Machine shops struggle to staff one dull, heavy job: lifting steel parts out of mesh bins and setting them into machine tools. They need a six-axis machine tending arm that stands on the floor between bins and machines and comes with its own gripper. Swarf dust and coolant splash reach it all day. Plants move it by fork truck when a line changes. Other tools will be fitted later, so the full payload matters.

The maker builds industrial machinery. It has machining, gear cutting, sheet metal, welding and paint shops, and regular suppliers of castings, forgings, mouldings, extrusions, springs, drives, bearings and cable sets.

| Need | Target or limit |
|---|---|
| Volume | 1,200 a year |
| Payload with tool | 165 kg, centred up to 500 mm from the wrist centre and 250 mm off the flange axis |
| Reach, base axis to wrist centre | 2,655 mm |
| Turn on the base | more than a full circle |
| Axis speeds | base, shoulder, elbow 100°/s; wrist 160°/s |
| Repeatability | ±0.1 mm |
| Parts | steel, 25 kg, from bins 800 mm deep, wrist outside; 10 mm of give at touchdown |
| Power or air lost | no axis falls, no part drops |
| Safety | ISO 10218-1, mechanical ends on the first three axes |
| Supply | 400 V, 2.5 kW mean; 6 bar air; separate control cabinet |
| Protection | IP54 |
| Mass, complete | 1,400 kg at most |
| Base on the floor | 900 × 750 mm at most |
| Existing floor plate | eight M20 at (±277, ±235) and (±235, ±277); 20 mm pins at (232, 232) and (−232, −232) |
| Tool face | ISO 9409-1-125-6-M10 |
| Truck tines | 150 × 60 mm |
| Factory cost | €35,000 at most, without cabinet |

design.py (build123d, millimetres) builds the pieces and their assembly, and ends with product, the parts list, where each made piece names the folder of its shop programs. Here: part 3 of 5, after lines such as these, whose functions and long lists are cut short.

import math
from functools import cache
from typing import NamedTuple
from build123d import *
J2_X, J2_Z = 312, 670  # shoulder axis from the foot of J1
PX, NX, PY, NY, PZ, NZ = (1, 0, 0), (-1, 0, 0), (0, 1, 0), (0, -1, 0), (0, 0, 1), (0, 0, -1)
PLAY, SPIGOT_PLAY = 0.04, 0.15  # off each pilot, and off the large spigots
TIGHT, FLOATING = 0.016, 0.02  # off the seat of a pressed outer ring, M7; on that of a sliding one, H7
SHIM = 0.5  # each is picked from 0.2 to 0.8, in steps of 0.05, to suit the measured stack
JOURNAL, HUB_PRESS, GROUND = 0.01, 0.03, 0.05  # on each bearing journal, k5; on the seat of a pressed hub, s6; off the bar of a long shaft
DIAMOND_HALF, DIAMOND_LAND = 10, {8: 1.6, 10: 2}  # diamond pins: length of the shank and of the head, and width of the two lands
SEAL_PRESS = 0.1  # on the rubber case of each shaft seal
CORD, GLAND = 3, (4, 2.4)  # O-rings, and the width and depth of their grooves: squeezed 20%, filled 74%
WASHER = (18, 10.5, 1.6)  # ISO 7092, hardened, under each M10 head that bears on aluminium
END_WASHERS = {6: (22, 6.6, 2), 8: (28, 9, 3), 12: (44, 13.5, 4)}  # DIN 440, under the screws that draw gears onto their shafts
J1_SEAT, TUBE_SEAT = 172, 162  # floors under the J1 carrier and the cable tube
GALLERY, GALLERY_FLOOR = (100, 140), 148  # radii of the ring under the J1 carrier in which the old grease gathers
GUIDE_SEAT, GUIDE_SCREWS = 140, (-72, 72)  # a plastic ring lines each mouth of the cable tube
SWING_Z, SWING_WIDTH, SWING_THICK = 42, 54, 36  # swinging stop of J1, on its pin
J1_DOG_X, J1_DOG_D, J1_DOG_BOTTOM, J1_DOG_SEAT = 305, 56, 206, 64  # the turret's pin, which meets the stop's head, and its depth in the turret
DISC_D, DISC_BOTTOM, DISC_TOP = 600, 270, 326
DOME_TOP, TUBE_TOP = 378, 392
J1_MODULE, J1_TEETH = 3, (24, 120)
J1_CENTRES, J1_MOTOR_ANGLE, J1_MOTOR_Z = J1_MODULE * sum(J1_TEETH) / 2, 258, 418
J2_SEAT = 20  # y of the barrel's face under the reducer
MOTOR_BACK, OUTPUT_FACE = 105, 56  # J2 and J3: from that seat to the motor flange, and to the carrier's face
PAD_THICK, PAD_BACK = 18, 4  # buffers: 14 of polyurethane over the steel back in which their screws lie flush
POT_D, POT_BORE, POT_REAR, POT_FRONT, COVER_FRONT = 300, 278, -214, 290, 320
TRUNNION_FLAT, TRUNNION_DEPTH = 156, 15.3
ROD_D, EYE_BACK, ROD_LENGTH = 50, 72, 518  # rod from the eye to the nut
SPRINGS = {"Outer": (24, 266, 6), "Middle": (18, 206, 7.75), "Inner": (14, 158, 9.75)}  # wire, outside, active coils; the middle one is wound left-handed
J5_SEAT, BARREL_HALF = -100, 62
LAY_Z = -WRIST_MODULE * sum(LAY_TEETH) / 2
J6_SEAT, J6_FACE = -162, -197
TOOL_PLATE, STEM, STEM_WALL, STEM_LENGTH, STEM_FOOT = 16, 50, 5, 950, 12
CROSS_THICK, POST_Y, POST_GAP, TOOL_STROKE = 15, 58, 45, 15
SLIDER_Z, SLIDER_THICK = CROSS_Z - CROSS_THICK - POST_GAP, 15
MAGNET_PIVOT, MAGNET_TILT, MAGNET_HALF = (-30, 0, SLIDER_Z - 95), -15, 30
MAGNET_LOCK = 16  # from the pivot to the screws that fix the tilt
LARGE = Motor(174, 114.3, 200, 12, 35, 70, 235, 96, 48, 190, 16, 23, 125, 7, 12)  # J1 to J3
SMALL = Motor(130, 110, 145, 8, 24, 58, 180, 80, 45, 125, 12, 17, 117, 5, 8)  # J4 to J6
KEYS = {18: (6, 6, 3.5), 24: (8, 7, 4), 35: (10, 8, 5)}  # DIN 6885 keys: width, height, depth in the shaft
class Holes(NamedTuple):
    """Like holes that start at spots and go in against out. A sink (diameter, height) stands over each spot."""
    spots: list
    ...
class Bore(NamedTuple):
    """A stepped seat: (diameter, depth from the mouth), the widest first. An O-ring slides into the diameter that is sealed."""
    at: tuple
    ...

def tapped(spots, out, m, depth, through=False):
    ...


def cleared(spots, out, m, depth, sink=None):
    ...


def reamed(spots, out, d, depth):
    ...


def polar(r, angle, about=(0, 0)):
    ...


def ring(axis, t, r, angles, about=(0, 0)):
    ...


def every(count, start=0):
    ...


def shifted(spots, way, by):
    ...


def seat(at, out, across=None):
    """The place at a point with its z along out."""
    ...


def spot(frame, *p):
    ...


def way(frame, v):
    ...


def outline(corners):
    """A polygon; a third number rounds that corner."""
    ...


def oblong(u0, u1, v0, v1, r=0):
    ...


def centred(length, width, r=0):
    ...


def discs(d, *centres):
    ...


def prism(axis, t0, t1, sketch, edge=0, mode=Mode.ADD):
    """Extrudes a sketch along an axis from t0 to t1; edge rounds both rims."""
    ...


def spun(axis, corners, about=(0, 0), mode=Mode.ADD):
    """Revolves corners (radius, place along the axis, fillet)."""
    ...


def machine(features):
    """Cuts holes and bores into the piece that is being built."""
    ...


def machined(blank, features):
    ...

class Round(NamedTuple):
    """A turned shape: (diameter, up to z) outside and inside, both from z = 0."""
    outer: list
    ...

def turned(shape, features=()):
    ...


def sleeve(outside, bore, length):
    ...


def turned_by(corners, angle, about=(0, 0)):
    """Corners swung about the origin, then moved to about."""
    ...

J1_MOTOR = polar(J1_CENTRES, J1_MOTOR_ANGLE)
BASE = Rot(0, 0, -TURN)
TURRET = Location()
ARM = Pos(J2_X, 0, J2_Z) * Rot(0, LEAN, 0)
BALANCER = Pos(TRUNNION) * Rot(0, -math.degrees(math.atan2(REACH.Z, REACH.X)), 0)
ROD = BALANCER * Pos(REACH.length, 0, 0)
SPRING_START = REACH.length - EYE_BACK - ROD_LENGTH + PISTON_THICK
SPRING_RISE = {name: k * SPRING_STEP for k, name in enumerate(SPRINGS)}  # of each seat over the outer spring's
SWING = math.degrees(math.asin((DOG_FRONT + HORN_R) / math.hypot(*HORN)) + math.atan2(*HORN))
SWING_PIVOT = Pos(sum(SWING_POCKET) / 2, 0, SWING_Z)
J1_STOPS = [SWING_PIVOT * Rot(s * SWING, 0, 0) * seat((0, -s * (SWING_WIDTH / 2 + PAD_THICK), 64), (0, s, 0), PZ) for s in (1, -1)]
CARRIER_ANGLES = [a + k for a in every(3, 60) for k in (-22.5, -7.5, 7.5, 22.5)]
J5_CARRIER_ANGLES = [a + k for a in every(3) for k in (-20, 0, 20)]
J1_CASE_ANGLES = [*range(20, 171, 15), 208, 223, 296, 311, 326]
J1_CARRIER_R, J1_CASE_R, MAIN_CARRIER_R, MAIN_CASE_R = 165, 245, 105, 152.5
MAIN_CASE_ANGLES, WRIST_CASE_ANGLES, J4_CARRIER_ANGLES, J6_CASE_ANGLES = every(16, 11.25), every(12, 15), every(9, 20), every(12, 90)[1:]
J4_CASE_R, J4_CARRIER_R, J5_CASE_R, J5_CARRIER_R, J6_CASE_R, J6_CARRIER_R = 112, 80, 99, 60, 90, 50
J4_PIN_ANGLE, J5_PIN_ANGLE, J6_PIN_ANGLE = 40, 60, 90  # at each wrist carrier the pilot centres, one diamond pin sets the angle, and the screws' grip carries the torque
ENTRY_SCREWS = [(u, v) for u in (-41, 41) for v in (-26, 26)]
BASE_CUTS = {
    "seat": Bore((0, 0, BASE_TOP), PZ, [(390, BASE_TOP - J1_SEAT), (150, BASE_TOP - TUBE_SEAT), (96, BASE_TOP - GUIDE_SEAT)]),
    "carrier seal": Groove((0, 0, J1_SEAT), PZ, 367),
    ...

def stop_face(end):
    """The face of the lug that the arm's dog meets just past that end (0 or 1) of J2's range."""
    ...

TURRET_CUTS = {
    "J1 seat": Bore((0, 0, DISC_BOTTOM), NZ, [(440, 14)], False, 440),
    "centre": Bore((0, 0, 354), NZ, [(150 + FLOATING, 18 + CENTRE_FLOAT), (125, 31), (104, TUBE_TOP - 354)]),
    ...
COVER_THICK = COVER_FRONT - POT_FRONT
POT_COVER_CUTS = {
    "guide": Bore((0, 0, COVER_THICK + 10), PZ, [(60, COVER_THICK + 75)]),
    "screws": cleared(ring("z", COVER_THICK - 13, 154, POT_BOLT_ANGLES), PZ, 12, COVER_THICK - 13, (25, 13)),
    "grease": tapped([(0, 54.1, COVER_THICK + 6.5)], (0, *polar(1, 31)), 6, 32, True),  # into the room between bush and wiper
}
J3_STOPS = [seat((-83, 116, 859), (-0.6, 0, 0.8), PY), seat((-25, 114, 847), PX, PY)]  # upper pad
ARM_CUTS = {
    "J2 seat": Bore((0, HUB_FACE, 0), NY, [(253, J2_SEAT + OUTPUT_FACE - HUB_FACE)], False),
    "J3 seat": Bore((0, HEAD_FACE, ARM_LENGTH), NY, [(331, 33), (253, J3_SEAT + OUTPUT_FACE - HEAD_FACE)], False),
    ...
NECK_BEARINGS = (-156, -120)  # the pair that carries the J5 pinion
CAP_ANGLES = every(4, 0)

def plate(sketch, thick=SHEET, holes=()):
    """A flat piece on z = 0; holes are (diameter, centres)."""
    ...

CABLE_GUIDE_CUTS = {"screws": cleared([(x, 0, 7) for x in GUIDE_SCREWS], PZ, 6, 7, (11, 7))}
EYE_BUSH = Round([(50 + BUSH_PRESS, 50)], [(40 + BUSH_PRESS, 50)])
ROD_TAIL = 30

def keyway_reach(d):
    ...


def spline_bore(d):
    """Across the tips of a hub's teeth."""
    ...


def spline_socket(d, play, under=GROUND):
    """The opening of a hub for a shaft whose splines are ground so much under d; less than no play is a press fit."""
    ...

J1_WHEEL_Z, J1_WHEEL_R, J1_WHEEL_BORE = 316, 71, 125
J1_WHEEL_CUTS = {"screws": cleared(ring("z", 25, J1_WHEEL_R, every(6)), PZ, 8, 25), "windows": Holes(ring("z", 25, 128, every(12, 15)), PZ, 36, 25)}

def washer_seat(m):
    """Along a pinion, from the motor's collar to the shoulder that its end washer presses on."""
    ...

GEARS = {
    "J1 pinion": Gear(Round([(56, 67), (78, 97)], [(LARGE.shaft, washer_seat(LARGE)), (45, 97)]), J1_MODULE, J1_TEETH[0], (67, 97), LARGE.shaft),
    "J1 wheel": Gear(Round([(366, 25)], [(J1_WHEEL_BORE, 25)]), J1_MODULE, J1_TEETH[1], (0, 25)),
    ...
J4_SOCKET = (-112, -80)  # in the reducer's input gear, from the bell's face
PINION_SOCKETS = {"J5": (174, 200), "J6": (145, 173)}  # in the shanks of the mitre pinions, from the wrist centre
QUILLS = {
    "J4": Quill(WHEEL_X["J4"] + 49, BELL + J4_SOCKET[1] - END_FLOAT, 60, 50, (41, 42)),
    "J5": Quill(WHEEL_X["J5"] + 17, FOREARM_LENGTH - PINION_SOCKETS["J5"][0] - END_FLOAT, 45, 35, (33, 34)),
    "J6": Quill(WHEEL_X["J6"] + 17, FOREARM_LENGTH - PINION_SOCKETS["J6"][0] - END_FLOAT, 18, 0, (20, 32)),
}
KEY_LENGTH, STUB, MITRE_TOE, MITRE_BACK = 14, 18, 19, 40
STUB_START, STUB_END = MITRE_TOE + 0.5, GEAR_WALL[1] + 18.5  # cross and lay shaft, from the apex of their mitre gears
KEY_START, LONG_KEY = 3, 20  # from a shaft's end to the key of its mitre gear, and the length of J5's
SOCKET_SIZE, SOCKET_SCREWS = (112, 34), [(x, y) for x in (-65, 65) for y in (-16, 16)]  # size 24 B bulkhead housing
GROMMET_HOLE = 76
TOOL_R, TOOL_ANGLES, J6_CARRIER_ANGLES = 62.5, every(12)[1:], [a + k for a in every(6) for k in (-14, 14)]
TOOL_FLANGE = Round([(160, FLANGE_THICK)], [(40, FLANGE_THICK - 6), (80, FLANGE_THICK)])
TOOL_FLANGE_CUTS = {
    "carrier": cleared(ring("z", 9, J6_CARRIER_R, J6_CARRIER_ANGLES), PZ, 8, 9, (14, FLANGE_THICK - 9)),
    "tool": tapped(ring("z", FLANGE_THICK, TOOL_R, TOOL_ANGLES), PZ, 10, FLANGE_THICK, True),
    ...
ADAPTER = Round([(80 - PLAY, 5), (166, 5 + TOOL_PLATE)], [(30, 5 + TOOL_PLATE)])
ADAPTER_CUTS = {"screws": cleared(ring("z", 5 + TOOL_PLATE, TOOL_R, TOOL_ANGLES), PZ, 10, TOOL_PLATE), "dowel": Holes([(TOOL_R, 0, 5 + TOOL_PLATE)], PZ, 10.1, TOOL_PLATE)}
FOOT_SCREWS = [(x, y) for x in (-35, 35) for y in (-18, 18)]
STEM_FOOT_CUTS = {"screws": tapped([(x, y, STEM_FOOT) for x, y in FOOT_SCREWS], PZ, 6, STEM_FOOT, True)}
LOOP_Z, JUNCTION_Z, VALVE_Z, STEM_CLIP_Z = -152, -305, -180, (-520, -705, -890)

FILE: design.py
STEM_CUTS = {
    "junction box": tapped([(0, STEM / 2, JUNCTION_Z + z) for z in (-70, 70)], PY, 5, STEM_WALL, True),
    "clips": tapped([(x, STEM / 2, z) for z in STEM_CLIP_Z for x in (-12, 12)], PY, 5, STEM_WALL, True),
    "loop clamp": tapped([(x, STEM / 2, LOOP_Z) for x in (-17, 17)], PY, 5, STEM_WALL, True),
    "valve": tapped([(0, -STEM / 2, VALVE_Z + z) for z in (-18, 18)], NY, 5, STEM_WALL, True),
    "spare": tapped([(-STEM / 2, 0, z) for z in (-435, -775)], NX, 6, STEM_WALL, True),
}
CROSS_PLATE_CUTS = {f"bush {s}": Bore((0, s * POST_Y, CROSS_THICK), PZ, [(29, 3), (22, CROSS_THICK)]) for s in (-1, 1)}
GUIDE_LENGTH = CROSS_THICK + POST_GAP - TOOL_STROKE
GUIDE_BUSH = Round([(28, 3), (22.06, GUIDE_LENGTH)], [(16.3, GUIDE_LENGTH)])  # the hand hangs on its collar
TOOL_SPRING = (3, 30, 4.5, 52)  # wire, outside, active coils, free length
CHEEK_SCREWS = [(x, s * (MAGNET_HALF + 5)) for x in (-18, 18) for s in (-1, 1)]
SLIDER_CUTS = {"posts": tapped([(0, s * POST_Y, SLIDER_THICK) for s in (-1, 1)], PZ, 12, SLIDER_THICK, True)}
CHEEK_PIVOT = (MAGNET_PIVOT[0], MAGNET_PIVOT[2] - SLIDER_Z + SLIDER_THICK)
CHEEK_CUTS = {"screws": tapped([(x, 0, 5) for x in (-18, 18)], PY, 5, 12)}
SHOE_Z, SHOE_Y, SHOE_THICK = -32, 13, 20
SHOE_BEVEL = 6  # narrows each sole to less than its seat on the magnet, which keeps the flux dense; the inner bevels make a vee for round parts
SHOE_OUTLINE = [(-70, 0, 6), (-70, -34, 14), (70, -34, 14), (70, 0, 6)]
SHOE_CUTS = {"screws": cleared([(x, -20, 10) for x in (-18, 18)], NY, 6, 20, (11, 14))}


def make_tool_flange():
    return turned(TOOL_FLANGE, TOOL_FLANGE_CUTS)


def make_tool_adapter():
    return turned(ADAPTER, ADAPTER_CUTS)


def make_stem():
    half, inner = STEM / 2, STEM / 2 - STEM_WALL
    with BuildPart() as p:
        prism("z", -TOOL_PLATE - STEM_LENGTH, -TOOL_PLATE, oblong(-half, half, -half, half, 6) - oblong(-inner, inner, -inner, inner, 1))
        machine(STEM_CUTS)
    return p.part


def make_gusset():
    return plate(outline([(0, 0), (26, 0), (26, -12), (3, -115), (0, -115)]), 6)


def make_stem_foot():
    return machined(plate(oblong(-43, 43, -30, 30, 6), STEM_FOOT), STEM_FOOT_CUTS)


def make_cross_plate():
    half = [(26, -84, 10), (43, -34, 10), (43, 34, 10), (26, 84, 10)]
    return machined(plate(outline(half + [(-x, -y, r) for x, y, r in half]), CROSS_THICK), CROSS_PLATE_CUTS)


CROSS_PLATE_CUTS["screws"] = cleared([(x, y, CROSS_THICK) for x, y in FOOT_SCREWS], PZ, 6, CROSS_THICK)
SLIDER_CUTS["cheeks"] = cleared([(x, y, SLIDER_THICK) for x, y in CHEEK_SCREWS], PZ, 5, SLIDER_THICK)
CHEEK_CUTS["pivot"] = cleared([(*polar(r, -MAGNET_TILT, CHEEK_PIVOT), 10) for r in (0, MAGNET_LOCK)], PZ, 8, 10)


def make_guide_bush():
    return turned(GUIDE_BUSH)


def make_tool_spring():
    return sleeve(TOOL_SPRING[1], TOOL_SPRING[1] - 2 * TOOL_SPRING[0], POST_GAP)


def make_slider_plate():
    return machined(plate(oblong(-28, 28, -78, 78, 10), SLIDER_THICK), SLIDER_CUTS)


def make_cheek():
    x, y = CHEEK_PIVOT
    return machined(plate(outline([(-50, 0, 6), (x - 20, y - 16, 14), (x + 22, y - 16, 14), (28, -24, 10), (28, 0)]), 10), CHEEK_CUTS)


def make_pole_shoe():
    x, sole, _ = SHOE_OUTLINE[2]
    with BuildPart() as p:
        prism("z", 0, SHOE_THICK, outline(SHOE_OUTLINE))
        for z, inward in ((0, 1), (SHOE_THICK, -1)):
            prism("x", -x, x, outline([(sole, z), (sole + SHOE_BEVEL, z), (sole, z + inward * SHOE_BEVEL)]), mode=Mode.SUBTRACT)
        machine(SHOE_CUTS)
    return p.part


# ================================================================ bought: motors (shaft along +z, sockets toward +x)
def motor_holes(m):
    """Tapped holes in a motor's body, which also hold the covers."""
    if m is SMALL:
        return [tapped([(48, 25, -m.length)], NZ, 8, 12)]
    return [tapped([(-m.square / 2 - 3, y, z) for y in (-20, 20) for z in (-45, -219)], NX, 8, 14), tapped([(x, 25, -m.length) for x in (-55, 55)], NZ, 8, 14)]


def brake_span(m):
    return -m.length + 22, -round(0.72 * m.length)


def cage_places(m):
    return -13, -m.length + 11


def make_ball_cage(race, ball):
    """Eight balls in their cage, round an inner race."""
    with BuildPart() as p:
        prism("z", -0.4 * ball, 0.4 * ball, discs(race + 2 * ball + 0.16) - discs(race + 0.04))
        with PolarLocations((race + ball) / 2 + 0.05, 8):
            Sphere(ball / 2 - 0.1)
    return p.part


def make_stator(m):
    half, cut = m.square / 2, m.square * 0.2
    with BuildPart() as p:
        prism("z", -m.flange, 0, oblong(-half, half, -half, half, 12))
        prism("z", 0, 3, discs(m.pilot - PLAY))
        prism("z", -m.length, -m.flange, outline([c for a in every(4) for c in turned_by([(half, -cut), (half, cut)], a)]))
        prism("x", half, half + 8, discs(26, (0, -m.socket)))
        prism("x", half, half + 16, discs(m.plug, (0, -m.socket)))
        if m is LARGE:
            for z in (-45, -219):
                prism("x", -half - 3, -half, oblong(-32, 32, z - 12, z + 12, 6))
        low, high = brake_span(m)
        spun("z", [(0, 3), (m.shaft / 2 + 0.04, 3), (m.shaft / 2 + 0.04, -24), (0.58 * half, -24), (0.58 * half, high), (0.7 * half, high), (0.7 * half, low),
                   (m.shaft / 2 + 0.04, low), (m.shaft / 2 + 0.04, -m.length), (0, -m.length)], mode=Mode.SUBTRACT)
        for z in cage_places(m):
            prism("z", z - 6.6, z + 6.6, discs(m.shaft + 26.2), mode=Mode.SUBTRACT)
        machine([cleared(ring("z", -m.flange, m.circle / 2, every(4, 45)), NZ, m.bolt, m.flange), *motor_holes(m)])
    return p.part


def key_on(d, z0, z1, mode=Mode.ADD):
    """A key, or its seat, which is P9 and grips it."""
    width, height, depth = KEYS[d]
    width -= HUB_PRESS * (mode == Mode.SUBTRACT)
    prism("x", d / 2 - depth, d / 2 - depth + height, oblong(-width / 2, width / 2, z0, z1, width / 2 - 0.01), mode=mode)


def keyway_in(d, z0, z1):
    width = KEYS[d][0]
    prism("z", z0, z1, discs(d) + oblong(0, keyway_reach(d), -width / 2, width / 2), mode=Mode.SUBTRACT)


def draw_hole(m):
    return [tapped([(0, 0, m.shaft_length)], PZ, m.draw, 2.5 * m.draw)]


def make_rotor(m):
    core, end, r = 0.29 * m.square - 1, brake_span(m)[1] + 0.2, m.shaft / 2
    with BuildPart() as p:
        spun("z", [(0, m.shaft_length), (r - 1, m.shaft_length), (r, m.shaft_length - 1), (r, m.collar), (r + 5, m.collar), (r + 5, 3.2), (r, 3.2), (r, -24.2), (core, -24.2), (core, end),
                   (r, end), (r, -m.length + 1), (5, -m.length + 1), (5, -m.length - 20), (0, -m.length - 20)])
        key_on(m.shaft, m.collar + 3, m.shaft_length - 4)
        machine(draw_hole(m))
    return p.part


def make_brake(m):
    with BuildPart() as p:
        prism("z", *brake_span(m), discs(0.7 * m.square) - discs(m.shaft + 1))
    return p.part


def make_encoder(m):
    back = -m.length - m.cap_length
    with BuildPart() as p:
        spun("z", [(0, -m.length - 21), (5.1, -m.length - 21), (5.1, -m.length), (m.cap / 2, -m.length), (m.cap / 2 - 2, back, 8), (0, back)])
        prism("x", 20, m.cap / 2 + 8, discs(20, (0, -m.length - 22)))
        prism("x", 20, m.cap / 2 + 16, discs(12, (0, -m.length - 22)))
    return p.part


PLUG_TAIL = 42
PLUGS = {"Large power plug": (32, 44, LARGE.plug, 6), "Small power plug": (24, 20, SMALL.plug, 6), "Encoder plug": (20, 30, 12, 8)}  # across, rise, thread, pins


def make_plug(d, rise, thread, _):
    """An angled plug: it stands on z = 0 and its cable leaves along +x."""
    with BuildPart() as p:
        spun("z", [(0, 9), (thread / 2, 9), (thread / 2, 0), (d / 2 + 1, 0), (d / 2 + 1, 7), (d / 2, 7), (d / 2, rise + d / 2, 6), (0, rise + d / 2)])
        spun("x", [(0, 0), (d / 2 - 2, 0), (d / 2 - 2, 26), (d / 2, 26), (d / 2, PLUG_TAIL - 4), (d / 2 - 4, PLUG_TAIL), (0, PLUG_TAIL)], (0, rise))
    return p.part


# ================================================================ bought: cycloidal reducers
class Reducer(NamedTuple):
    """Half sections (r, z) of case and carrier, with z = 0 at the case's seat, and their holes."""
    case: list
    carrier: list
    case_holes: list
    carrier_holes: list
    discs: tuple  # span of the two cycloid discs
    pins: float  # radius of the pin ring
    cranks: float  # radius on which the three crankshafts stand
    gears: tuple  # span of the crankshafts' spur gears
    sun: float  # radius of the input gear
    bearings: list  # main bearings: inner radius, outer radius, from, to
    input_bearing: tuple = None  # outside, bore and width of the two that carry a captive input shaft
    input_seats: tuple = ()  # where they start
    crank_angle: float = 0


def groove(r, z):
    """An O-ring's groove in a pilot, from z upward."""
    width, depth = GLAND
    return [(r, z), (r - depth, z), (r - depth, z + width), (r, z + width)]


def pilot(d):
    return (d - (PLAY if d < 150 else SPIGOT_PLAY)) / 2


J1_FOOT = J1_SEAT - DISC_BOTTOM
# Grease from the turret's inlet passes the carrier's upper plate at the rim, the pins and the discs, and leaves by the lower plate into the base's gallery.
J1_GREASE_WAYS = [Holes(ring("z", 20, 168, [a + k for a in every(3) for k in (-22.5, 22.5)]), PZ, 16, 36), Holes(ring("z", J1_FOOT, sum(GALLERY) / 2, every(3, 60)), NZ, 24, 42)]
REDUCERS = {
    "J1": Reducer([(195.1, -88), (265, -88), (265, 0), (pilot(440), 0), *groove(pilot(440), 4), (pilot(440), 11), (219, 12), (195.1, 12), (195.1, 8), (210, 8), (210, -80), (195.1, -80)],
                  [(69, J1_FOOT), (pilot(390), J1_FOOT), (pilot(390), -80), (185, -80), (185, 8), (pilot(390), 8), (pilot(390), 20), (75 + FLOATING / 2, 20), (75 + FLOATING / 2, 2), (69, 2)],
                  [tapped(ring("z", 0, J1_CASE_R, J1_CASE_ANGLES), PZ, 16, 28)], [cleared(ring("z", -2, J1_CARRIER_R, CARRIER_ANGLES), PZ, 16, -2 - J1_FOOT, (26, 22)), *J1_GREASE_WAYS],
                  (-58, -14), 200, 128, (22, 36), 76, [(185, 210, -80, -58), (185, 210, -14, 8)]),
    "main": Reducer([(126.6, -62), (141, -62), (pilot(284), -61), *groove(pilot(284), -9), (pilot(284), 0), (162.5, 0), (162.5, 30), (142, 30), (142, 42), (126.6, 42), (126.6, 26), (134, 26), (134, -58), (126.6, -58)],
                    [(27, -60), (pilot(253), -60), (pilot(253), -58), (117, -58), (117, 26), (pilot(253), 26), (pilot(253), OUTPUT_FACE - 1), (125.5, OUTPUT_FACE), (27, OUTPUT_FACE)],
                    [cleared(ring("z", 30, MAIN_CASE_R, MAIN_CASE_ANGLES), PZ, 12, 30)], [tapped(ring("z", OUTPUT_FACE, MAIN_CARRIER_R, CARRIER_ANGLES), PZ, 16, 28)],
                    (-38, 6), 126, 66, (36, 50), 21.5, [(117, 134, -58, -38), (117, 134, 6, 26)]),
    "J4": Reducer([(90.1, -38), (99, -38), (pilot(200), -37), *groove(pilot(200), -9), (pilot(200), 0), (123, 0), (123, 24), (90.1, 24), (90.1, 18), (95, 18), (95, -34), (90.1, -34)],
                  [(36, -36), (pilot(180), -36), (pilot(180), -34), (86, -34), (86, 18), (pilot(180), 18), (pilot(180), 29), (89, 30), (36, 30)],
                  [cleared(ring("z", 15, J4_CASE_R, WRIST_CASE_ANGLES), PZ, 8, 15, (14, 9))],
                  [tapped(ring("z", 30, J4_CARRIER_R, J4_CARRIER_ANGLES), PZ, 10, 17), reamed(ring("z", 30, J4_CARRIER_R, [J4_PIN_ANGLE]), PZ, 10, 10)],
                  (-22, 4), 89, 53, (18, 27), 31, [(86, 95, -34, -22), (86, 95, 4, 18)], (85, 65, 10), (-36, 6)),
    "J5": Reducer([(75.1, -34), (89, -34), (pilot(180), -33), *groove(pilot(180), -9), (pilot(180), 0), (108, 0), (108, 20), (75.1, 20), (75.1, 16), (83, 16), (83, -30), (75.1, -30)],
                  [(18, -38), (31, -38), (31, -43), (pilot(84), -43), (pilot(84), -38), (75, -38), (75, -30), (71, -30), (71, 16), (75, 16), (75, 28), (18, 28)],
                  [cleared(ring("z", 11, J5_CASE_R, WRIST_CASE_ANGLES), PZ, 8, 11, (14, 9)), tapped(ring("z", 20, 97, CAP_ANGLES), PZ, 6, 13)],
                  [cleared(ring("z", 18, J5_CARRIER_R, J5_CARRIER_ANGLES), PZ, 10, 56, (17, 10)), reamed(ring("z", -38, J5_CARRIER_R, [J5_PIN_ANGLE]), NZ, 10, 11)],
                  (-19, 5), 76, 36, (31, 40), 10, [(71, 83, -30, -19), (71, 83, 5, 16)], (47, 25, 12), (-38, 16), 60),
    "J6": Reducer([(68.1, -11), (79, -11), (pilot(160), -10), *groove(pilot(160), -8), (pilot(160), 0), (102, 0), (102, 26), (82, 26), (82, 34), (68.1, 34), (68.1, 30), (75, 30), (75, -8), (68.1, -8)],
                  [(14, -10), (68, -10), (68, -8), (64, -8), (64, 30), (68, 30), (68, 35), (pilot(40), 35), (pilot(40), 40), (0, 40), (0, 33), (14, 33)],
                  [cleared(ring("z", 14, J6_CASE_R, [-a for a in J6_CASE_ANGLES]), PZ, 8, 14, (14, 12))],
                  [tapped(ring("z", 35, J6_CARRIER_R, J6_CARRIER_ANGLES), PZ, 8, 12), reamed(ring("z", 35, J6_CARRIER_R, [J6_PIN_ANGLE]), PZ, 8, 10)],
                  (1, 16), 69, 26, (26, 32), 9.5, [(64, 75, -8, 1), (64, 75, 16, 30)], (37, 20, 9), (-10, 16)),
}
PIN_COUNT = 24


def crank_spots(r):
    return [polar(r.cranks, a) for a in every(3, r.crank_angle)]


def make_case(r):
    """The case with its ring of pins."""
    with BuildPart() as p:
        spun("z", r.case)
        wall = r.bearings[0][1]
        prism("z", *r.discs, discs(2 * (wall - r.pins) - 1, *[polar(wall - 0.5, a) for a in every(PIN_COUNT)]) & discs(2 * wall + 2))
        if r is REDUCERS["J1"]:
            for a in every(18, 8):
                prism("z", -42, 0, outline(turned_by([(257, -28), (270, -28), (270, 28), (257, 28)], a)), mode=Mode.SUBTRACT)
        machine(r.case_holes)
    return p.part


def carrier_posts(r, grow=0):
    """The posts that tie the carrier's two plates through the discs."""
    holes = r.carrier_holes[0]
    return discs(holes.d + 4 + grow, *[p[:2] for p in holes.spots])


def make_carrier(r):
    with BuildPart() as p:
        spun("z", r.carrier)
        prism("z", *r.discs, discs(2 * r.pins) - carrier_posts(r), mode=Mode.SUBTRACT)
        prism("z", r.discs[0] - 6, r.gears[0], discs(0.3 * r.cranks, *crank_spots(r)), mode=Mode.SUBTRACT)
        prism("z", r.gears[0] - 1, r.gears[1] + 1, discs(2 * (r.cranks - r.sun) + 2, *crank_spots(r)), mode=Mode.SUBTRACT)
        for z in r.input_seats:
            prism("z", z, z + r.input_bearing[2], discs(r.input_bearing[0]), mode=Mode.SUBTRACT)
        machine(r.carrier_holes)
    return p.part


def make_cycloid_set(r):
    """Two lobed discs on three crankshafts with their spur gears."""
    middle, lobes = sum(r.discs) / 2, PIN_COUNT - 1
    with BuildPart() as p:
        for span, phase in (((r.discs[0] + 0.5, middle - 0.5), 0), ((middle + 0.5, r.discs[1] - 0.5), 180)):
            lobed = discs(2 * r.pins - 1) - discs(0.15 * r.pins, *[polar(1.04 * r.pins, a) for a in every(lobes, phase)])
            prism("z", *span, lobed - discs(2 * r.carrier[0][0] + 4) - carrier_posts(r, 1))
        prism("z", r.discs[0] - 6, r.gears[0], discs(0.3 * r.cranks, *crank_spots(r)))
        prism("z", *r.gears, discs(2 * (r.cranks - r.sun) - 0.4, *crank_spots(r)))
    return p.part

def make_main_bearing(r, k):
    inner, outer, z0, z1 = r.bearings[k]
    with BuildPart() as p:
        spun("z", [(inner + 0.05, z0 + 0.1), (outer, z0 + 0.1), (outer, z1 - 0.1), (inner + 0.05, z1 - 0.1)])
    return p.part


def make_input_bearing(r):
    outside, bore, width = r.input_bearing
    return sleeve(outside, bore + 0.06, width)


J1_INPUT_HOLES = [tapped(ring("z", J1_WHEEL_Z - DISC_BOTTOM, J1_WHEEL_R, every(6)), PZ, 8, 12)]
MAIN_INPUT_HOLES = [cleared([(0, 0, 35)], PZ, LARGE.draw, 70, (20, 17))]
J5_WHEEL_SEAT = (33, 60)  # the J5 mitre wheel's bore, from its apex
J5_INPUT_HOLES = [tapped([(0, 0, J5_SEAT + J5_WHEEL_SEAT[0] + 0.5)], NZ, 8, 16)]
J6_INPUT_HOLES = [tapped([(0, 0, J6_SEAT - LAY_Z + STUB_START)], NZ, 6, 13)]


def make_j1_input():
    """The centre gear, which turns round the cable tube."""
    journal = (120 + JOURNAL) / 2
    with BuildPart() as p:
        spun("z", [(53, 2), (journal, 2), (journal, 18), (64, 18), (64, 21), (76, 21), (76, 37), (85, 37), (85, 46), (pilot(J1_WHEEL_BORE), 46), (pilot(J1_WHEEL_BORE), 86), (journal, 86), (journal, 101), (53, 101)])
        machine(J1_INPUT_HOLES)
    return p.part


def make_main_input():
    with BuildPart() as p:
        spun("z", [(0, -98), (26, -98), (26, -28), (19, -20), (19, 34), (21.5, 34), (21.5, 52), (0, 52)])
        keyway_in(LARGE.shaft, -98, LARGE.shaft_length - MOTOR_BACK + 0.5)
        machine(MAIN_INPUT_HOLES)
    return p.part


def make_j4_input():
    mouth, floor = J4_SOCKET
    with BuildPart() as p:
        spun("z", [(26, mouth), (38.5, mouth), (40, mouth + 4), (40, -40), (35, -38), (35, -36.2), (32.5, -36.2), (32.5, 16.2), (35, 16.2), (35, 17.5), (31, 17.5), (31, 28),
                   (23.5, 28), (23.5, floor + 5), (26, floor + 5)])
        prism("z", mouth, floor, spline_socket(QUILLS["J4"].d, PLAY), mode=Mode.SUBTRACT)
    return p.part


def make_j5_input():
    end, shoulder = J5_INPUT_HOLES[0].spots[0][2], J5_SEAT + J5_WHEEL_SEAT[1]
    with BuildPart() as p:
        spun("z", [(0, end), (12 + HUB_PRESS / 2, end), (12 + HUB_PRESS / 2, shoulder), (15.5, shoulder), (15.5, -38.2), (12.5, -38.2), (12.5, 28.2), (15.5, 28.2), (15.5, 30), (10, 30), (10, 41), (0, 41)])
        key_on(24, end + KEY_START, end + KEY_START + LONG_KEY, Mode.SUBTRACT)
        machine(J5_INPUT_HOLES)
    return p.part


def make_j6_input():
    end, shoulder = J6_INPUT_HOLES[0].spots[0][2], J6_SEAT - LAY_Z + MITRE_BACK
    with BuildPart() as p:
        spun("z", [(0, end), ((STUB + HUB_PRESS) / 2, end), ((STUB + HUB_PRESS) / 2, shoulder), (12.5, shoulder), (12.5, -10.2), (10, -10.2), (10, -0.8), (12, -0.8), (12, 15.8), (10, 15.8),
                   (10, 25), (9.5, 25), (9.5, 32), (0, 32)])
        key_on(STUB, end + KEY_START, end + KEY_START + KEY_LENGTH, Mode.SUBTRACT)
        machine(J6_INPUT_HOLES)
    return p.part


class Mitre(NamedTuple):
    """A hardened mitre gear, measured from its apex: hub and bore are (diameter, up to z). It is keyed to its shaft, or has a shank with a splined socket."""
    module: float
    teeth: int
    face: float
    hub: list
    bore: list
    shaft: float
    socket: tuple = None


J6_PINION_BEARINGS = (30, 158)  # both in the J5 pinion, from the apex
MITRES = {
    "J5 pinion": Mitre(2.5, 30, 14, [(62, -NECK_BEARINGS[1] - SHIM), (55 + JOURNAL, -NECK_BEARINGS[0]), (55, 170), (52.5, PINION_SOCKETS["J5"][1])],
                       [(42 - TIGHT, J6_PINION_BEARINGS[0] + 12), (33, J6_PINION_BEARINGS[1]), (37 - TIGHT, J6_PINION_BEARINGS[1] + 7), (spline_bore(45), PINION_SOCKETS["J5"][1])], 45, PINION_SOCKETS["J5"]),
    "J6 pinion": Mitre(2, 24, 10, [(30, J6_PINION_BEARINGS[0] - SHIM), (25 + JOURNAL, J6_PINION_BEARINGS[0] + 12), (24.5, J6_PINION_BEARINGS[1]), (25, PINION_SOCKETS["J6"][1])],
                       [(0, PINION_SOCKETS["J6"][1])], 18, PINION_SOCKETS["J6"]),
    "J5 wheel": Mitre(2.5, 30, 14, [(44, J5_WHEEL_SEAT[1] - SHIM)], [(46, J5_WHEEL_SEAT[0]), (24, J5_WHEEL_SEAT[1] - SHIM)], 24),
    "J6": Mitre(2, 24, 10, [(34, MITRE_BACK - 2), (26, MITRE_BACK - SHIM)], [(26, MITRE_TOE), (STUB, MITRE_BACK - SHIM)], STUB),
}
# A shim behind each mitre gear sets its mounting distance, and with it tooth contact and a backlash of 0.04 modules.
SHIMS = {"J5 pinion": (62, 55.2), "J6 pinion": (30, 25.2), "J5 wheel": (31, 24.2), "J6": (25, 18.2), "Neck": (91.5, 80)}  # outside, bore
LOCK_NUTS = {"J5": (55, 2, 75, 11, -NECK_BEARINGS[0]), "J6": (25, 1.5, 36, 7, J6_PINION_BEARINGS[1] + 7)}  # thread, pitch, outside, height, place on the shank


def make_mitre(g):
    cone = g.module * g.teeth / math.sqrt(2)

    def on_cone(distance, height):
        """(r, z) at a cone distance, so many modules above the pitch cone."""
        rise = height * g.module * distance / cone
        return (distance + rise) / math.sqrt(2), (distance - rise) / math.sqrt(2)

    toe, heel = on_cone(cone - g.face, -2), on_cone(cone, -2)
    hub, bore = ([(d / 2, z) for (d, z1), (_, z0) in zip(steps, [start, *steps]) for z in (z0, z1)] for steps, start in ((g.hub, heel), (g.bore, toe)))
    with BuildPart() as gap:
        for distance in (cone - g.face - 1, cone + 1):
            m = g.module * distance / cone
            r, z = on_cone(distance, 0)
            with BuildSketch(Plane((r, 0, z), x_dir=(1, 0, -1), z_dir=(1, 0, 1))):
                flank = [(-1.25 * m, 0.5 * m), (0, 0.795 * m), (1.3 * m, 1.5 * m)]
                Polygon(*[(u, -v) for u, v in flank], *flank[::-1], align=None)
        loft(ruled=True)
    with BuildPart() as p:
        spun("z", [toe, on_cone(cone - g.face, 1), on_cone(cone, 1), heel, *hub, *bore[::-1]])
        with PolarLocations(0, g.teeth, 180 / g.teeth):
            add(gap.part, mode=Mode.SUBTRACT)
        if g.socket:
            prism("z", *g.socket, spline_socket(g.shaft, PLAY), mode=Mode.SUBTRACT)
        else:
            keyway_in(g.shaft, bore[-2][1], bore[-1][1])
    return p.part


def make_lock_nut(thread, _, outside, height, __):
    """Its raised face bears on the inner ring; a tube spanner takes it by the slots."""
    with BuildPart() as p:
        prism("z", 0, 1, discs(1.14 * thread) - discs(thread))
        prism("z", 1, height, discs(outside) - discs(thread) - discs(5, *[polar(outside / 2, a) for a in every(4)]))
    return p.part


# ================================================================ bought: small parts
BEARINGS = {"6824": (120, 150, 16), "6914": (70, 100, 16), "6911": (55, 80, 13), "7011": (55, 90, 18), "6305": (25, 62, 17),
            "6205": (25, 52, 15), "32905": (25, 42, 12), "7805": (25, 37, 7), "6004": (20, 42, 12)}
SEALS = {"Tube seal": (125, 100, 12), "Bell seal": (100, 80, 10), "J4 wheel seal": (90, 68, 10), "J5 wheel seal": (72, 52, 8), "Tilt seal": (72, 55, 7),
         "J5 shaft seal": (52, 45, 4), "J6 shaft seal": (35, 18, 7)}  # outside, shaft, width


def make_ring(number, which):
    bore, outside, width = BEARINGS[number]
    gap = 0.05 * (which == "outer")
    r, ridge, half = (bore + 0.3 * (outside - bore)) / 2 + gap, 0.1 * (outside - bore), width / 6 + gap
    back = (outside if gap else bore) / 2
    with BuildPart() as p:
        spun("z", [(back, 0), (r, 0), (r, width / 2 - half), (r + ridge, width / 2 - half), (r + ridge, width / 2 + half), (r, width / 2 + half), (r, width), (back, width)])
    return p.part


def make_seal(outside, shaft, width):
    return sleeve(outside + SEAL_PRESS, shaft, width)  # lip


@cache
def make_screw(m, length):
    """ISO 4762."""
    head, key = {3: (5.5, 2.5), 4: (7, 3), 5: (8.5, 4), 6: (10, 5), 8: (13, 6), 10: (16, 8), 12: (18, 10), 16: (24, 14), 20: (30, 17)}[m]
    with BuildPart() as p:
        spun("z", [(0, -length), (m / 2, -length), (m / 2, 0), (head / 2, 0), (head / 2, 0.9 * m), (head / 2 - 0.1 * m, m), (0, m)])
        prism("z", 0.45 * m, m, hexagon(key), mode=Mode.SUBTRACT)
    return p.part


def make_countersunk_screw():
    """ISO 10642, M6 x 12."""
    with BuildPart() as p:
        spun("z", [(0, -12), (3, -12), (3, -3.72), (6.72, 0), (0, 0)])
        prism("z", -2.5, 0, hexagon(4), mode=Mode.SUBTRACT)
    return p.part


def hexagon(flats):
    return outline([polar(flats / math.sqrt(3), a) for a in every(6)])


def make_set_screw(m, length):
    with BuildPart() as p:
        prism("z", -length, 0, discs(m))
        prism("z", -m / 2, 0, hexagon(m / 2), mode=Mode.SUBTRACT)
    return p.part


def make_diamond_pin(d):
    """A pressed shank, and a head that is relieved along x to two lands: it lets its hole stray 0.1 that way."""
    r, land = d / 2, DIAMOND_LAND[d] / 2
    with BuildPart() as p:
        spun("z", Round([(d + TIGHT, DIAMOND_HALF), (d - PLAY, 2 * DIAMOND_HALF)]).section())
        diamond = outline([(0.7 * r, 0), (land, r), (-land, r), (-0.7 * r, 0), (-land, -r), (land, -r)])
        prism("z", DIAMOND_HALF, 2 * DIAMOND_HALF, discs(2 * d) - diamond, mode=Mode.SUBTRACT)
    return p.part


def make_hexagon_plug():
    """DIN 909, M12 x 1.5."""
    with BuildPart() as p:
        prism("z", -10, 0, discs(12))
        prism("z", 0, 6, hexagon(7))
    return p.part


def make_key(d, length):
    with BuildPart() as p:
        key_on(d, -length / 2, length / 2)
    return p.part


def make_nut(m, flats, height):
    return plate(hexagon(flats), height, [(m, [(0, 0)])])


def make_o_ring(bore):
    with BuildPart() as p:
        Torus((bore + CORD) / 2, CORD / 2)
    return p.part


def make_nipple():
    with BuildPart() as p:
        spun("z", [(0, -5), (3, -5), (3, 4), (2, 7), (3.2, 9), (2, 12), (0, 12)])
        prism("z", 0, 4, hexagon(9))
    return p.part


def make_spacer(length):
    """A hexagon spacer, M8 male below and female above."""
    with BuildPart() as p:
        prism("z", 0, length, hexagon(13))
        prism("z", -10, 0, discs(8))
        prism("z", length - 14, length, discs(8), mode=Mode.SUBTRACT)
    return p.part


def block(length, width, height, holes, r=4):
    """A bought block that stands on z = 0."""
    return machined(plate(oblong(-length / 2, length / 2, -width / 2, width / 2, r), height), holes)


def make_stop_pad():
    with BuildPart() as p:
        prism("z", 0, PAD_THICK, centred(48, 36, 4))
        for x in (-14, 14):
            spun("z", [(0, 0), (3.3, 0), (3.3, PAD_BACK - 3.42), (6.72, PAD_BACK), (6.9, PAD_BACK), (6.9, PAD_THICK), (0, PAD_THICK)], (x, 0), mode=Mode.SUBTRACT)
    return p.part


CLAMP_RISE, LOOP_RISE, CLIP_RISE = 24, 14, 9
TRUNK_D, ARM_BUNDLE_D, TURRET_BUNDLE_D, LOOP_D, TOOL_LINE_D, BATTERY_LEAD_D = 37, 29, 23.5, 12, 11, 3  # bundles that the clamps grip
ENTRY_THICK, ENTRY_LEAD = 18, (-22, -22)


def make_clamp(bore):
    """A two-piece block clamp, shut."""
    return block(72, 24, 2 * CLAMP_RISE, [cleared([(x, 0, 40) for x in (-28, 28)], PZ, 6, 40, (11, 8)), Holes([(0, 12, CLAMP_RISE)], PY, bore, 24)])


def make_clip(bore):
    return block(36, 14, 2 * CLIP_RISE, [cleared([(x, 0, 11) for x in (-12, 12)], PZ, 5, 11, (9, 7)), Holes([(0, 7, CLIP_RISE)], PY, bore, 14)], 3)


def make_loop_clamp():
    return block(48, 20, 2 * LOOP_RISE, [cleared([(x, 0, 20) for x in (-17, 17)], PZ, 5, 20, (9, 8)), Holes([(0, 10, LOOP_RISE)], PY, LOOP_D, 20)], 3)


def make_cable_entry():
    return block(98, 84, ENTRY_THICK, [cleared([(u, v, 9.5) for u, v in ENTRY_SCREWS], PZ, 5, 9.5, (10, ENTRY_THICK - 9.5)), Holes([(0, 0, ENTRY_THICK)], PZ, TRUNK_D, ENTRY_THICK),
                                       Holes([(*ENTRY_LEAD, ENTRY_THICK)], PZ, BATTERY_LEAD_D, ENTRY_THICK)], 8)


def make_grommet():
    r = GROMMET_HOLE / 2
    with BuildPart() as p:
        spun("z", [(r - 7, -4, 3), (r + 5, -4), (r + 5, 0), (r, 0), (r, 3), (r + 5, 3), (r + 5, 7), (r - 7, 7, 3)])
    return p.part


def make_socket():
    with BuildPart() as p:
        prism("z", 0, 4, oblong(-71, 71, -22, 22, 4))
        prism("z", 4, 29, oblong(-60, 60, -21, 21, 5) - oblong(-56, 56, -17, 17, 3))
        prism("z", -20, 18, oblong(-52, 52, -15, 15, 2))
        machine([cleared([(x, y, 4) for x, y in SOCKET_SCREWS], PZ, 4, 4)])
    return p.part


def make_air_inlet():
    with BuildPart() as p:
        prism("z", -22, 18, discs(12) - discs(6))
        prism("z", 0, 6, hexagon(17) - discs(6))
    return p.part


CELL_X = (-52.5, -17.5, 17.5, 52.5)


def make_battery_holder():
    with BuildPart() as p:
        prism("z", 0, 3, oblong(-86, 86, -8, 8, 3))
        prism("z", 0, 28, oblong(-73, 73, -35, 35, 3))
        prism("y", -30.75, 30.75, discs(34.8, *[(x, 21.3) for x in CELL_X]), mode=Mode.SUBTRACT)
        prism("z", 25, 28, oblong(-74, 74, -30.75, 30.75), mode=Mode.SUBTRACT)
        prism("y", -10, 10, oblong(-73, 73, 23, 26) - discs(34.3, *[(x, 21) for x in CELL_X]))  # clips
        machine([cleared([(x, 0, 3) for x in (-80, 80)], PZ, 4, 3)])
    return p.part


def make_outlet_box():
    with BuildPart() as p:
        prism("z", -40, 0, oblong(-32, 76, -38, 12, 5))
        prism("z", -88, -40, oblong(30, 72, -34, 8, 5))
        prism("z", -98, -88, discs(20, (44, -13)) + discs(12, (64, -13)))
        machine([cleared([(x, 0, -33) for x in (-20, 20)], NZ, 6, 33, (11, 7))])
    return p.part


def make_junction_box():
    return block(175, 48, 58, [cleared([(x, 0, 7) for x in (-70, 70)], PZ, 5, 7, (10, 51))], 6)


def make_valve():
    with BuildPart() as p:
        prism("z", 0, 24, oblong(-38, 38, -16, 16, 3))
        prism("x", -46, 46, discs(13, (0, 13)))
        prism("z", 24, 36, discs(18))
        machine([cleared([(x, 0, 7) for x in (-18, 18)], PZ, 5, 7, (10, 17))])
    return p.part


def make_guide_post():
    """ISO 7379, 16 x 60."""
    length = CROSS_THICK + POST_GAP
    with BuildPart() as p:
        spun("z", [(0, -length - 18), (6, -length - 18), (6, -length), (7.98, -length), (7.98, 0), (12, 0), (12, 11), (0, 11)])
        prism("z", 5, 11, hexagon(8), mode=Mode.SUBTRACT)
    return p.part


MAGNET_HOLES = [tapped([(x, s * MAGNET_HALF, 0) for x in (0, MAGNET_LOCK)], (0, s, 0), 8, 14) for s in (-1, 1)] + [tapped([(x, y, SHOE_Z) for x in (-18, 18) for y in (-SHOE_Y, SHOE_Y)], NZ, 6, 12)]


def make_magnet():
    with BuildPart() as p:
        prism("z", SHOE_Z, 66, oblong(-25, 25, -23, 23, 5))
        prism("z", -12, 14, oblong(-30, 30, -MAGNET_HALF, MAGNET_HALF, 5))
        prism("x", -34, -20, discs(12, (0, 52)))
        prism("x", -30, -24, discs(10, (-17, 1), (17, 1)), mode=Mode.SUBTRACT)
        machine(MAGNET_HOLES)
    return p.part


# ================================================================ where each copy goes, and in which order
AT, BODIES, JOINS, PIECES = {}, {"base": []}, [], {}


def copy(name, body, place):
    AT.setdefault(name, []).append(place)
    BODIES.setdefault(body, []).append(f"{name}-{len(AT[name])}")
    return BODIES[body][-1]


def place_of(one):
    name, _, number = one.rpartition("-")
    return AT[name][int(number) - 1]


class Bench(list):
    """Steps of assembly. Each piece comes from a side of its own frame, +z unless said. Screws are class 12.9, set with threadlocker."""

    def step(self, put, out, travel):
        self.append({"put": put, "from": out, "travel": travel} if self else {"put": put})

    def by_way_of(self, *moves):
        """Goes on outward from where the last step's move began."""
        last = self[-1]
        last["path"] = [tuple(Vector(last.pop("from")) * last.pop("travel")), *moves]

    def fit(self, name, body, place, side=PZ, travel=60, **joins):
        one = copy(name, body, place)
        self.step([one], way(place, side), travel)
        JOINS.extend([one, other, how] for how, others in joins.items() for other in ([others] if isinstance(others, str) else others))
        return one

    def mount(self, name, bench, place, side=PZ, travel=100):
        self.append({"group": name, "steps": list(bench)})
        self.step(["@" + name], way(place, side), travel)

    def screws(self, m, length, body, frame, spots, out, at_once=24):
        PIECES[f"Screw M{m}x{length}"] = {"bought": f"ISO4762 M{m}x{length}", "finish": "blackened steel"}
        for k in range(0, len(spots), at_once):
            self.step([copy(f"Screw M{m}x{length}", body, frame * seat(p, out)) for p in spots[k:k + at_once]], way(frame, out), length + 5)

    def bolt(self, m, length, body, frame, holes, above=0, at_once=24):
        self.screws(m, length, body, frame, shifted(holes.spots, holes.out, above), holes.out, at_once)

    def seal(self, body, frame, groove):
        self.fit(f"O-ring {groove.bore}", body, frame * seat(groove.at, groove.out) * Pos(0, 0, -GLAND[1] / 2), travel=50)

    def washed(self, length, body, frame, holes, at_once):
        for k in range(0, len(holes.spots), at_once):
            self.step([copy("Washer", body, frame * seat(p, holes.out)) for p in holes.spots[k:k + at_once]], way(frame, holes.out), 20)
        self.bolt(10, length, body, frame, holes, WASHER[2], at_once)

    def dowel(self, body, frame, holes, into):
        self.fit(f"Dowel {holes.d}", body, frame * seat(holes.spots[0], holes.out) * Pos(0, 0, -holes.depth), travel=25, press=into)

    def diamond_pin(self, body, frame, holes, into, locator=(0, 0, 0)):
        """It stands in the last hole, and gives way toward the pilot or the round dowel that locates the joint."""
        apart, out = Vector(holes.spots[-1]) - Vector(locator), Vector(holes.out)
        place = frame * seat(holes.spots[-1], out, tuple(apart - out * apart.dot(out)))
        self.fit(f"Diamond pin {holes.d}", body, place * Pos(0, 0, -holes.depth), travel=25, press=into)

    def plug(self, body, frame, holes):
        for p in holes.spots:
            self.fit(f"Plug M{holes.d}", body, frame * seat(p, holes.out), travel=30)

    def pad(self, body, place):
        self.fit("Stop pad", body, place, travel=20)
        self.step([copy("Countersunk screw", body, place * Pos(x, 0, PAD_BACK)) for x in (-14, 14)], way(place, PZ), 28)

    def bearing(self, number, place, shaft, housing, side=PZ, travel=40, pressed=("inner", "outer")):
        """shaft and housing: (body, copy) that take the inner and the outer ring. A ring that is not pressed slides into its seat."""
        seats = {"inner": shaft, "outer": housing}
        rings = {which: copy(f"Bearing {number} {which} ring", body, place) for which, (body, _) in seats.items()}
        self.step(list(rings.values()), way(place, side), travel)
        JOINS.extend([rings[which], seats[which][1], "press"] for which in pressed)

    def draw(self, m, length, body, place):
        """An end washer, and the screw that draws a gear against its shoulder."""
        self.fit(f"End washer M{m}", body, place)
        self.screws(m, length, body, place, [(0, 0, END_WASHERS[m][2])], PZ)

    def key(self, shaft, z, name="Key"):
        self.fit(name, shaft[0], place_of(shaft[1]) * Pos(0, 0, z), PX, 8, press=shaft[1])

    def mitre(self, name, shaft, place, key_z, key="Key", m=6, length=12):
        self.fit(f"{name} shim", shaft[0], place * Pos(0, 0, MITRES[name].hub[-1][1]), NZ, 40)
        self.key(shaft, key_z, key)
        self.fit(f"{name} mitre gear", shaft[0], place, NZ, 40, press=shaft[1])
        self.draw(m, length, shaft[0], place * seat((0, 0, MITRES[name].bore[0][1]), NZ))

    def reducer(self, size, case, carrier, side=PZ, travel=90, shaft=None):
        """case, carrier and a captive input shaft are (body, place)."""
        title = "Main" if size == "main" else size
        parts = [("case", case), ("carrier", carrier), ("discs and cranks", carrier), ("rear bearing", case), ("front bearing", case)] + [("input", shaft)] * bool(shaft)
        parts += [("input bearing", (carrier[0], carrier[1] * Pos(0, 0, z))) for z in REDUCERS[size].input_seats]
        self.step([copy(f"{title} reducer {part}", *where) for part, where in parts], way(case[1], side), travel)
        bore, z = O_RINGS[size]
        self.fit(f"O-ring {bore:g}", case[0], case[1] * Pos(0, 0, z), PZ if z > 0 else NZ, 130)


O_RINGS = {"J1": (435, 6), "main": (279, -7), "J4": (195, -7), "J5": (175, -7), "J6": (155, -6)}  # bore, place on the pilot
ENDS = {}


def meshed(driver, teeth, at, out, own_teeth):
    """The place of a gear at a point, turned so that it meshes with the driver; mitre gears share their apex."""
    axis, apart = Vector(way(driver, PZ)), Vector(at) - driver.position
    parallel = round(axis.dot(Vector(out)))
    toward = (apart - axis * apart.dot(axis)).normalized() if parallel else Vector(out)
    tooth = Vector(way(driver, PX))
    ahead = math.degrees(math.atan2(toward.cross(tooth).dot(axis), toward.dot(tooth)))
    return seat(at, out, tuple(-toward if parallel else axis)) * Rot(0, 0, (180 - (parallel or 1) * ahead * teeth) / own_teeth)


def motor(bench, joint, m, body, place, rotor=None, encoder_turn=0):
    """Builds a motor's pinion on aside, and bolts the motor to its seat."""
    size, rotor, aside = "Large" if m is LARGE else "Small", rotor or place, Bench()
    parts = (("stator", body, place), ("rotor", f"{joint} rotor", rotor), ("brake", body, place), ("encoder", body, place * Rot(0, 0, encoder_turn)))
    MOTORS[joint] = [copy(f"{size} motor {part}", on, at) for part, on, at in parts]
    MOTORS[joint] += [copy(f"{size} motor ball cage", f"{joint} rotor", place * Pos(0, 0, z)) for z in cage_places(m)]
    aside.step(MOTORS[joint], PZ, 0)
    if f"{joint} pinion" in GEARS:
        aside.fit(f"{joint} pinion", f"{joint} rotor", rotor * Pos(0, 0, m.collar), travel=80)
        aside.draw(m.draw, round(2.5 * m.draw), f"{joint} rotor", rotor * Pos(0, 0, m.collar + washer_seat(m)))
    else:
        gear = aside.fit("Main reducer input", f"{joint} rotor", rotor * Pos(0, 0, MOTOR_BACK), travel=80)
        aside.bolt(m.draw, 90, f"{joint} rotor", place_of(gear), MAIN_INPUT_HOLES[0])
    bench.mount(f"{joint} motor", aside, place, NZ, 170 if m is LARGE else 115)
    bench.screws(m.bolt, m.flange + (19 if m is LARGE else 13), body, place, ring("z", -m.flange, m.circle / 2, every(4, 45)), NZ)


def plug_in(bench, joint, m, body, frame, power_exit, encoder_exit):
    stator, _, _, encoder, *_ = MOTORS[joint]
    for end, name, on, at, leave in (("power", "Large power plug" if m is LARGE else "Small power plug", stator, (m.square / 2 + 8, 0, -m.socket), power_exit),
                                     ("encoder", "Encoder plug", encoder, (m.cap / 2 + 8, 0, -m.length - 22), encoder_exit)):
        place = seat(spot(place_of(on), *at), way(place_of(on), PX), way(frame, leave))
        _, rise, thread, pins = PLUGS[name]
        ENDS[f"{joint} {end}"] = {"on": on, "drawn": bench.fit(name, body, place, travel=12), "by": f"M{thread} {pins}", "at": spot(place, PLUG_TAIL, 0, rise), "out": way(place, PX),
                                  "keyed": "sleeve marked with the axis, and cut to reach only its motor"}


MOTORS, order = {}, Bench()

# ---- base and J1
J1_FRAME = Pos(0, 0, DISC_BOTTOM)
order.fit("Base", "base", BASE)
for pad in J1_STOPS:
    order.pad("base", BASE * pad)
SWING_STOP = BASE * SWING_PIVOT * Rot(SWING, 0, 0) * seat((0, 0, 0), PX, PY)
order.fit("Swing stop", "swing stop", SWING_STOP, (*polar(1, 90 - SWING), 0), 130)
for z in (-SWING_THICK / 2 - 1.5, SWING_THICK / 2):
    order.fit("Stop shim", "base", SWING_STOP * Pos(0, 0, z + math.copysign(0.1, z)), (*polar(1, 90 - SWING), 0), 130)
order.fit("Stop pin", "base", BASE * seat(BASE_CUTS["stop pin"].spots[0], PX), NZ, 210, press="Base-1")
for groove_name in ("tube seal", "carrier seal"):
    order.seal("base", BASE, BASE_CUTS[groove_name])
order.plug("base", BASE, BASE_CUTS["J1 outlet"])
LOWER_GUIDE = BASE * seat((0, 0, GUIDE_SEAT), NZ, PX)
order.fit("Cable guide", "base", LOWER_GUIDE, travel=160)
order.bolt(6, 16, "base", LOWER_GUIDE, CABLE_GUIDE_CUTS["screws"])
order.fit("Cable tube", "base", BASE * Pos(0, 0, TUBE_SEAT))
order.bolt(6, 20, "base", BASE, BASE_CUTS["tube"], 9)
order.reducer("J1", ("turret", J1_FRAME), ("base", BASE * J1_FRAME), travel=230)
order.bolt(16, 120, "base", BASE * J1_FRAME, REDUCERS["J1"].carrier_holes[0])
centre = Bench()
J1_INPUT = ("J1 input", centre.fit("J1 reducer input", "J1 input", J1_FRAME))
centre.fit("J1 wheel", "J1 input", Pos(0, 0, J1_WHEEL_Z))
centre.bolt(8, 35, "J1 input", Pos(0, 0, J1_WHEEL_Z), J1_WHEEL_CUTS["screws"])
centre.bearing("6824", J1_FRAME * Pos(0, 0, 2), J1_INPUT, ("base", "J1 reducer carrier-1"), NZ, pressed=["inner"])
centre.bearing("6824", J1_FRAME * Pos(0, 0, 86), J1_INPUT, ("turret", "Turret-1"), pressed=["inner"])
order.mount("centre gear", centre, J1_FRAME, travel=130)
turret = Bench()
turret.fit("Turret", "turret", TURRET)
turret.fit("Tube seal", "turret", Pos(0, 0, 373), NZ, 120, press="Turret-1")
turret.fit("J1 dog", "turret", Pos(J1_DOG_X, 0, J1_DOG_BOTTOM), NZ, 80, press="Turret-1")
order.mount("turret", turret, TURRET, travel=130)
order.bolt(16, 80, "turret", TURRET, TURRET_CUTS["J1 case"])
UPPER_GUIDE = seat((0, 0, TUBE_TOP), PZ, PY)
order.fit("Cable guide", "turret", UPPER_GUIDE, PX, 120)
order.bolt(6, 16, "turret", UPPER_GUIDE, CABLE_GUIDE_CUTS["screws"])
order.bolt(10, 12, "turret", TURRET, TURRET_CUTS["rear"])
order.fit("Hexagon plug", "turret", seat(TURRET_CUTS["J1 grease"].spots[0], NY), travel=30)
for port in ("J1 vent", "J2 inlet"):
    order.plug("turret", TURRET, TURRET_CUTS[port])
for j in ("J1", "J2"):
    order.seal("turret", TURRET, TURRET_CUTS[f"{j} seal"])
motor(order, "J1", LARGE, "turret", seat((*J1_MOTOR, J1_MOTOR_Z), NZ, NX), meshed(J1_FRAME, J1_TEETH[1], (*J1_MOTOR, J1_MOTOR_Z), NZ, J1_TEETH[0]))

# ---- J2 and the lower arm
J2_FRAME = seat((J2_X, J2_SEAT, J2_Z), PY, PX)
for end in (0, 1):
    order.pad("turret", stop_face(end)[1])
unit = Bench()
unit.reducer("main", ("turret", J2_FRAME), ("arm", ARM * seat((0, J2_SEAT, 0), PY, PX)))
order.mount("J2 reducer", unit, J2_FRAME)
order.bolt(12, 50, "turret", J2_FRAME, REDUCERS["main"].case_holes[0])
arm = Bench()
arm.fit("Lower arm", "arm", ARM)
for j in ("J2", "J3"):
    arm.seal("arm", ARM, ARM_CUTS[f"{j} seal"])
    arm.plug("arm", ARM, ARM_CUTS[f"{j} grease"])
order.mount("lower arm", arm, ARM, PY, 100)
order.bolt(16, 50, "arm", ARM, ARM_CUTS["J2 carrier"])
motor(order, "J2", LARGE, "turret", seat((J2_X, J2_SEAT - MOTOR_BACK, J2_Z), PY, NZ))
for pad in J3_STOPS:
    order.pad("arm", ARM * pad)

balancer, rod, cover, eye = Bench(), Bench(), Bench(), Bench()
POT_COVER = BALANCER * seat((POT_FRONT, 0, 0), PX)
PISTON_BACK = ROD * seat((-EYE_BACK - ROD_LENGTH, 0, 0), PX)
balancer.fit("Balancer pot", "balancer", BALANCER)
for s in (-1, 1):
    balancer.fit("Trunnion bush", "balancer", BALANCER * seat((0, s * (TRUNNION_FLAT - TRUNNION_DEPTH), 0), (0, s, 0)), press="Balancer pot-1")
rod.fit("Balancer rod", "rod", PISTON_BACK * Pos(0, 0, -ROD_TAIL))
rod.fit("Piston", "rod", PISTON_BACK, NZ)
rod.fit("Rod nut", "rod", PISTON_BACK * Rot(180, 0, 0))
balancer.mount("rod", rod, BALANCER, PX, 500)
for name in SPRINGS:
    balancer.fit(f"{name} spring", "balancer", BALANCER * seat((SPRING_START + SPRING_RISE[name], 0, 0), PX), travel=550)
cover.fit("Balancer cover", "balancer", POT_COVER)
cover.fit("Rod bush", "balancer", POT_COVER * Pos(0, 0, -65), NZ, 110, press="Balancer cover-1")
cover.fit("Wiper", "balancer", POT_COVER * Pos(0, 0, COVER_THICK + 5), press="Balancer cover-1")
cover.fit("Grease nipple", "balancer", POT_COVER * seat(POT_COVER_CUTS["grease"].spots[0], POT_COVER_CUTS["grease"].out))
balancer.mount("balancer cover", cover, POT_COVER, travel=220)
balancer.bolt(12, 35, "balancer", POT_COVER, POT_COVER_CUTS["screws"])
eye.fit("Rod eye", "rod", ROD * seat((0, 0, 0), NY, PX))
eye.fit("Eye bush", "rod", ROD * seat((0, EYE_BUSH.outer[0][1] / 2, 0), NY), press="Rod eye-1")
balancer.mount("rod eye", eye, ROD, PX, 50)
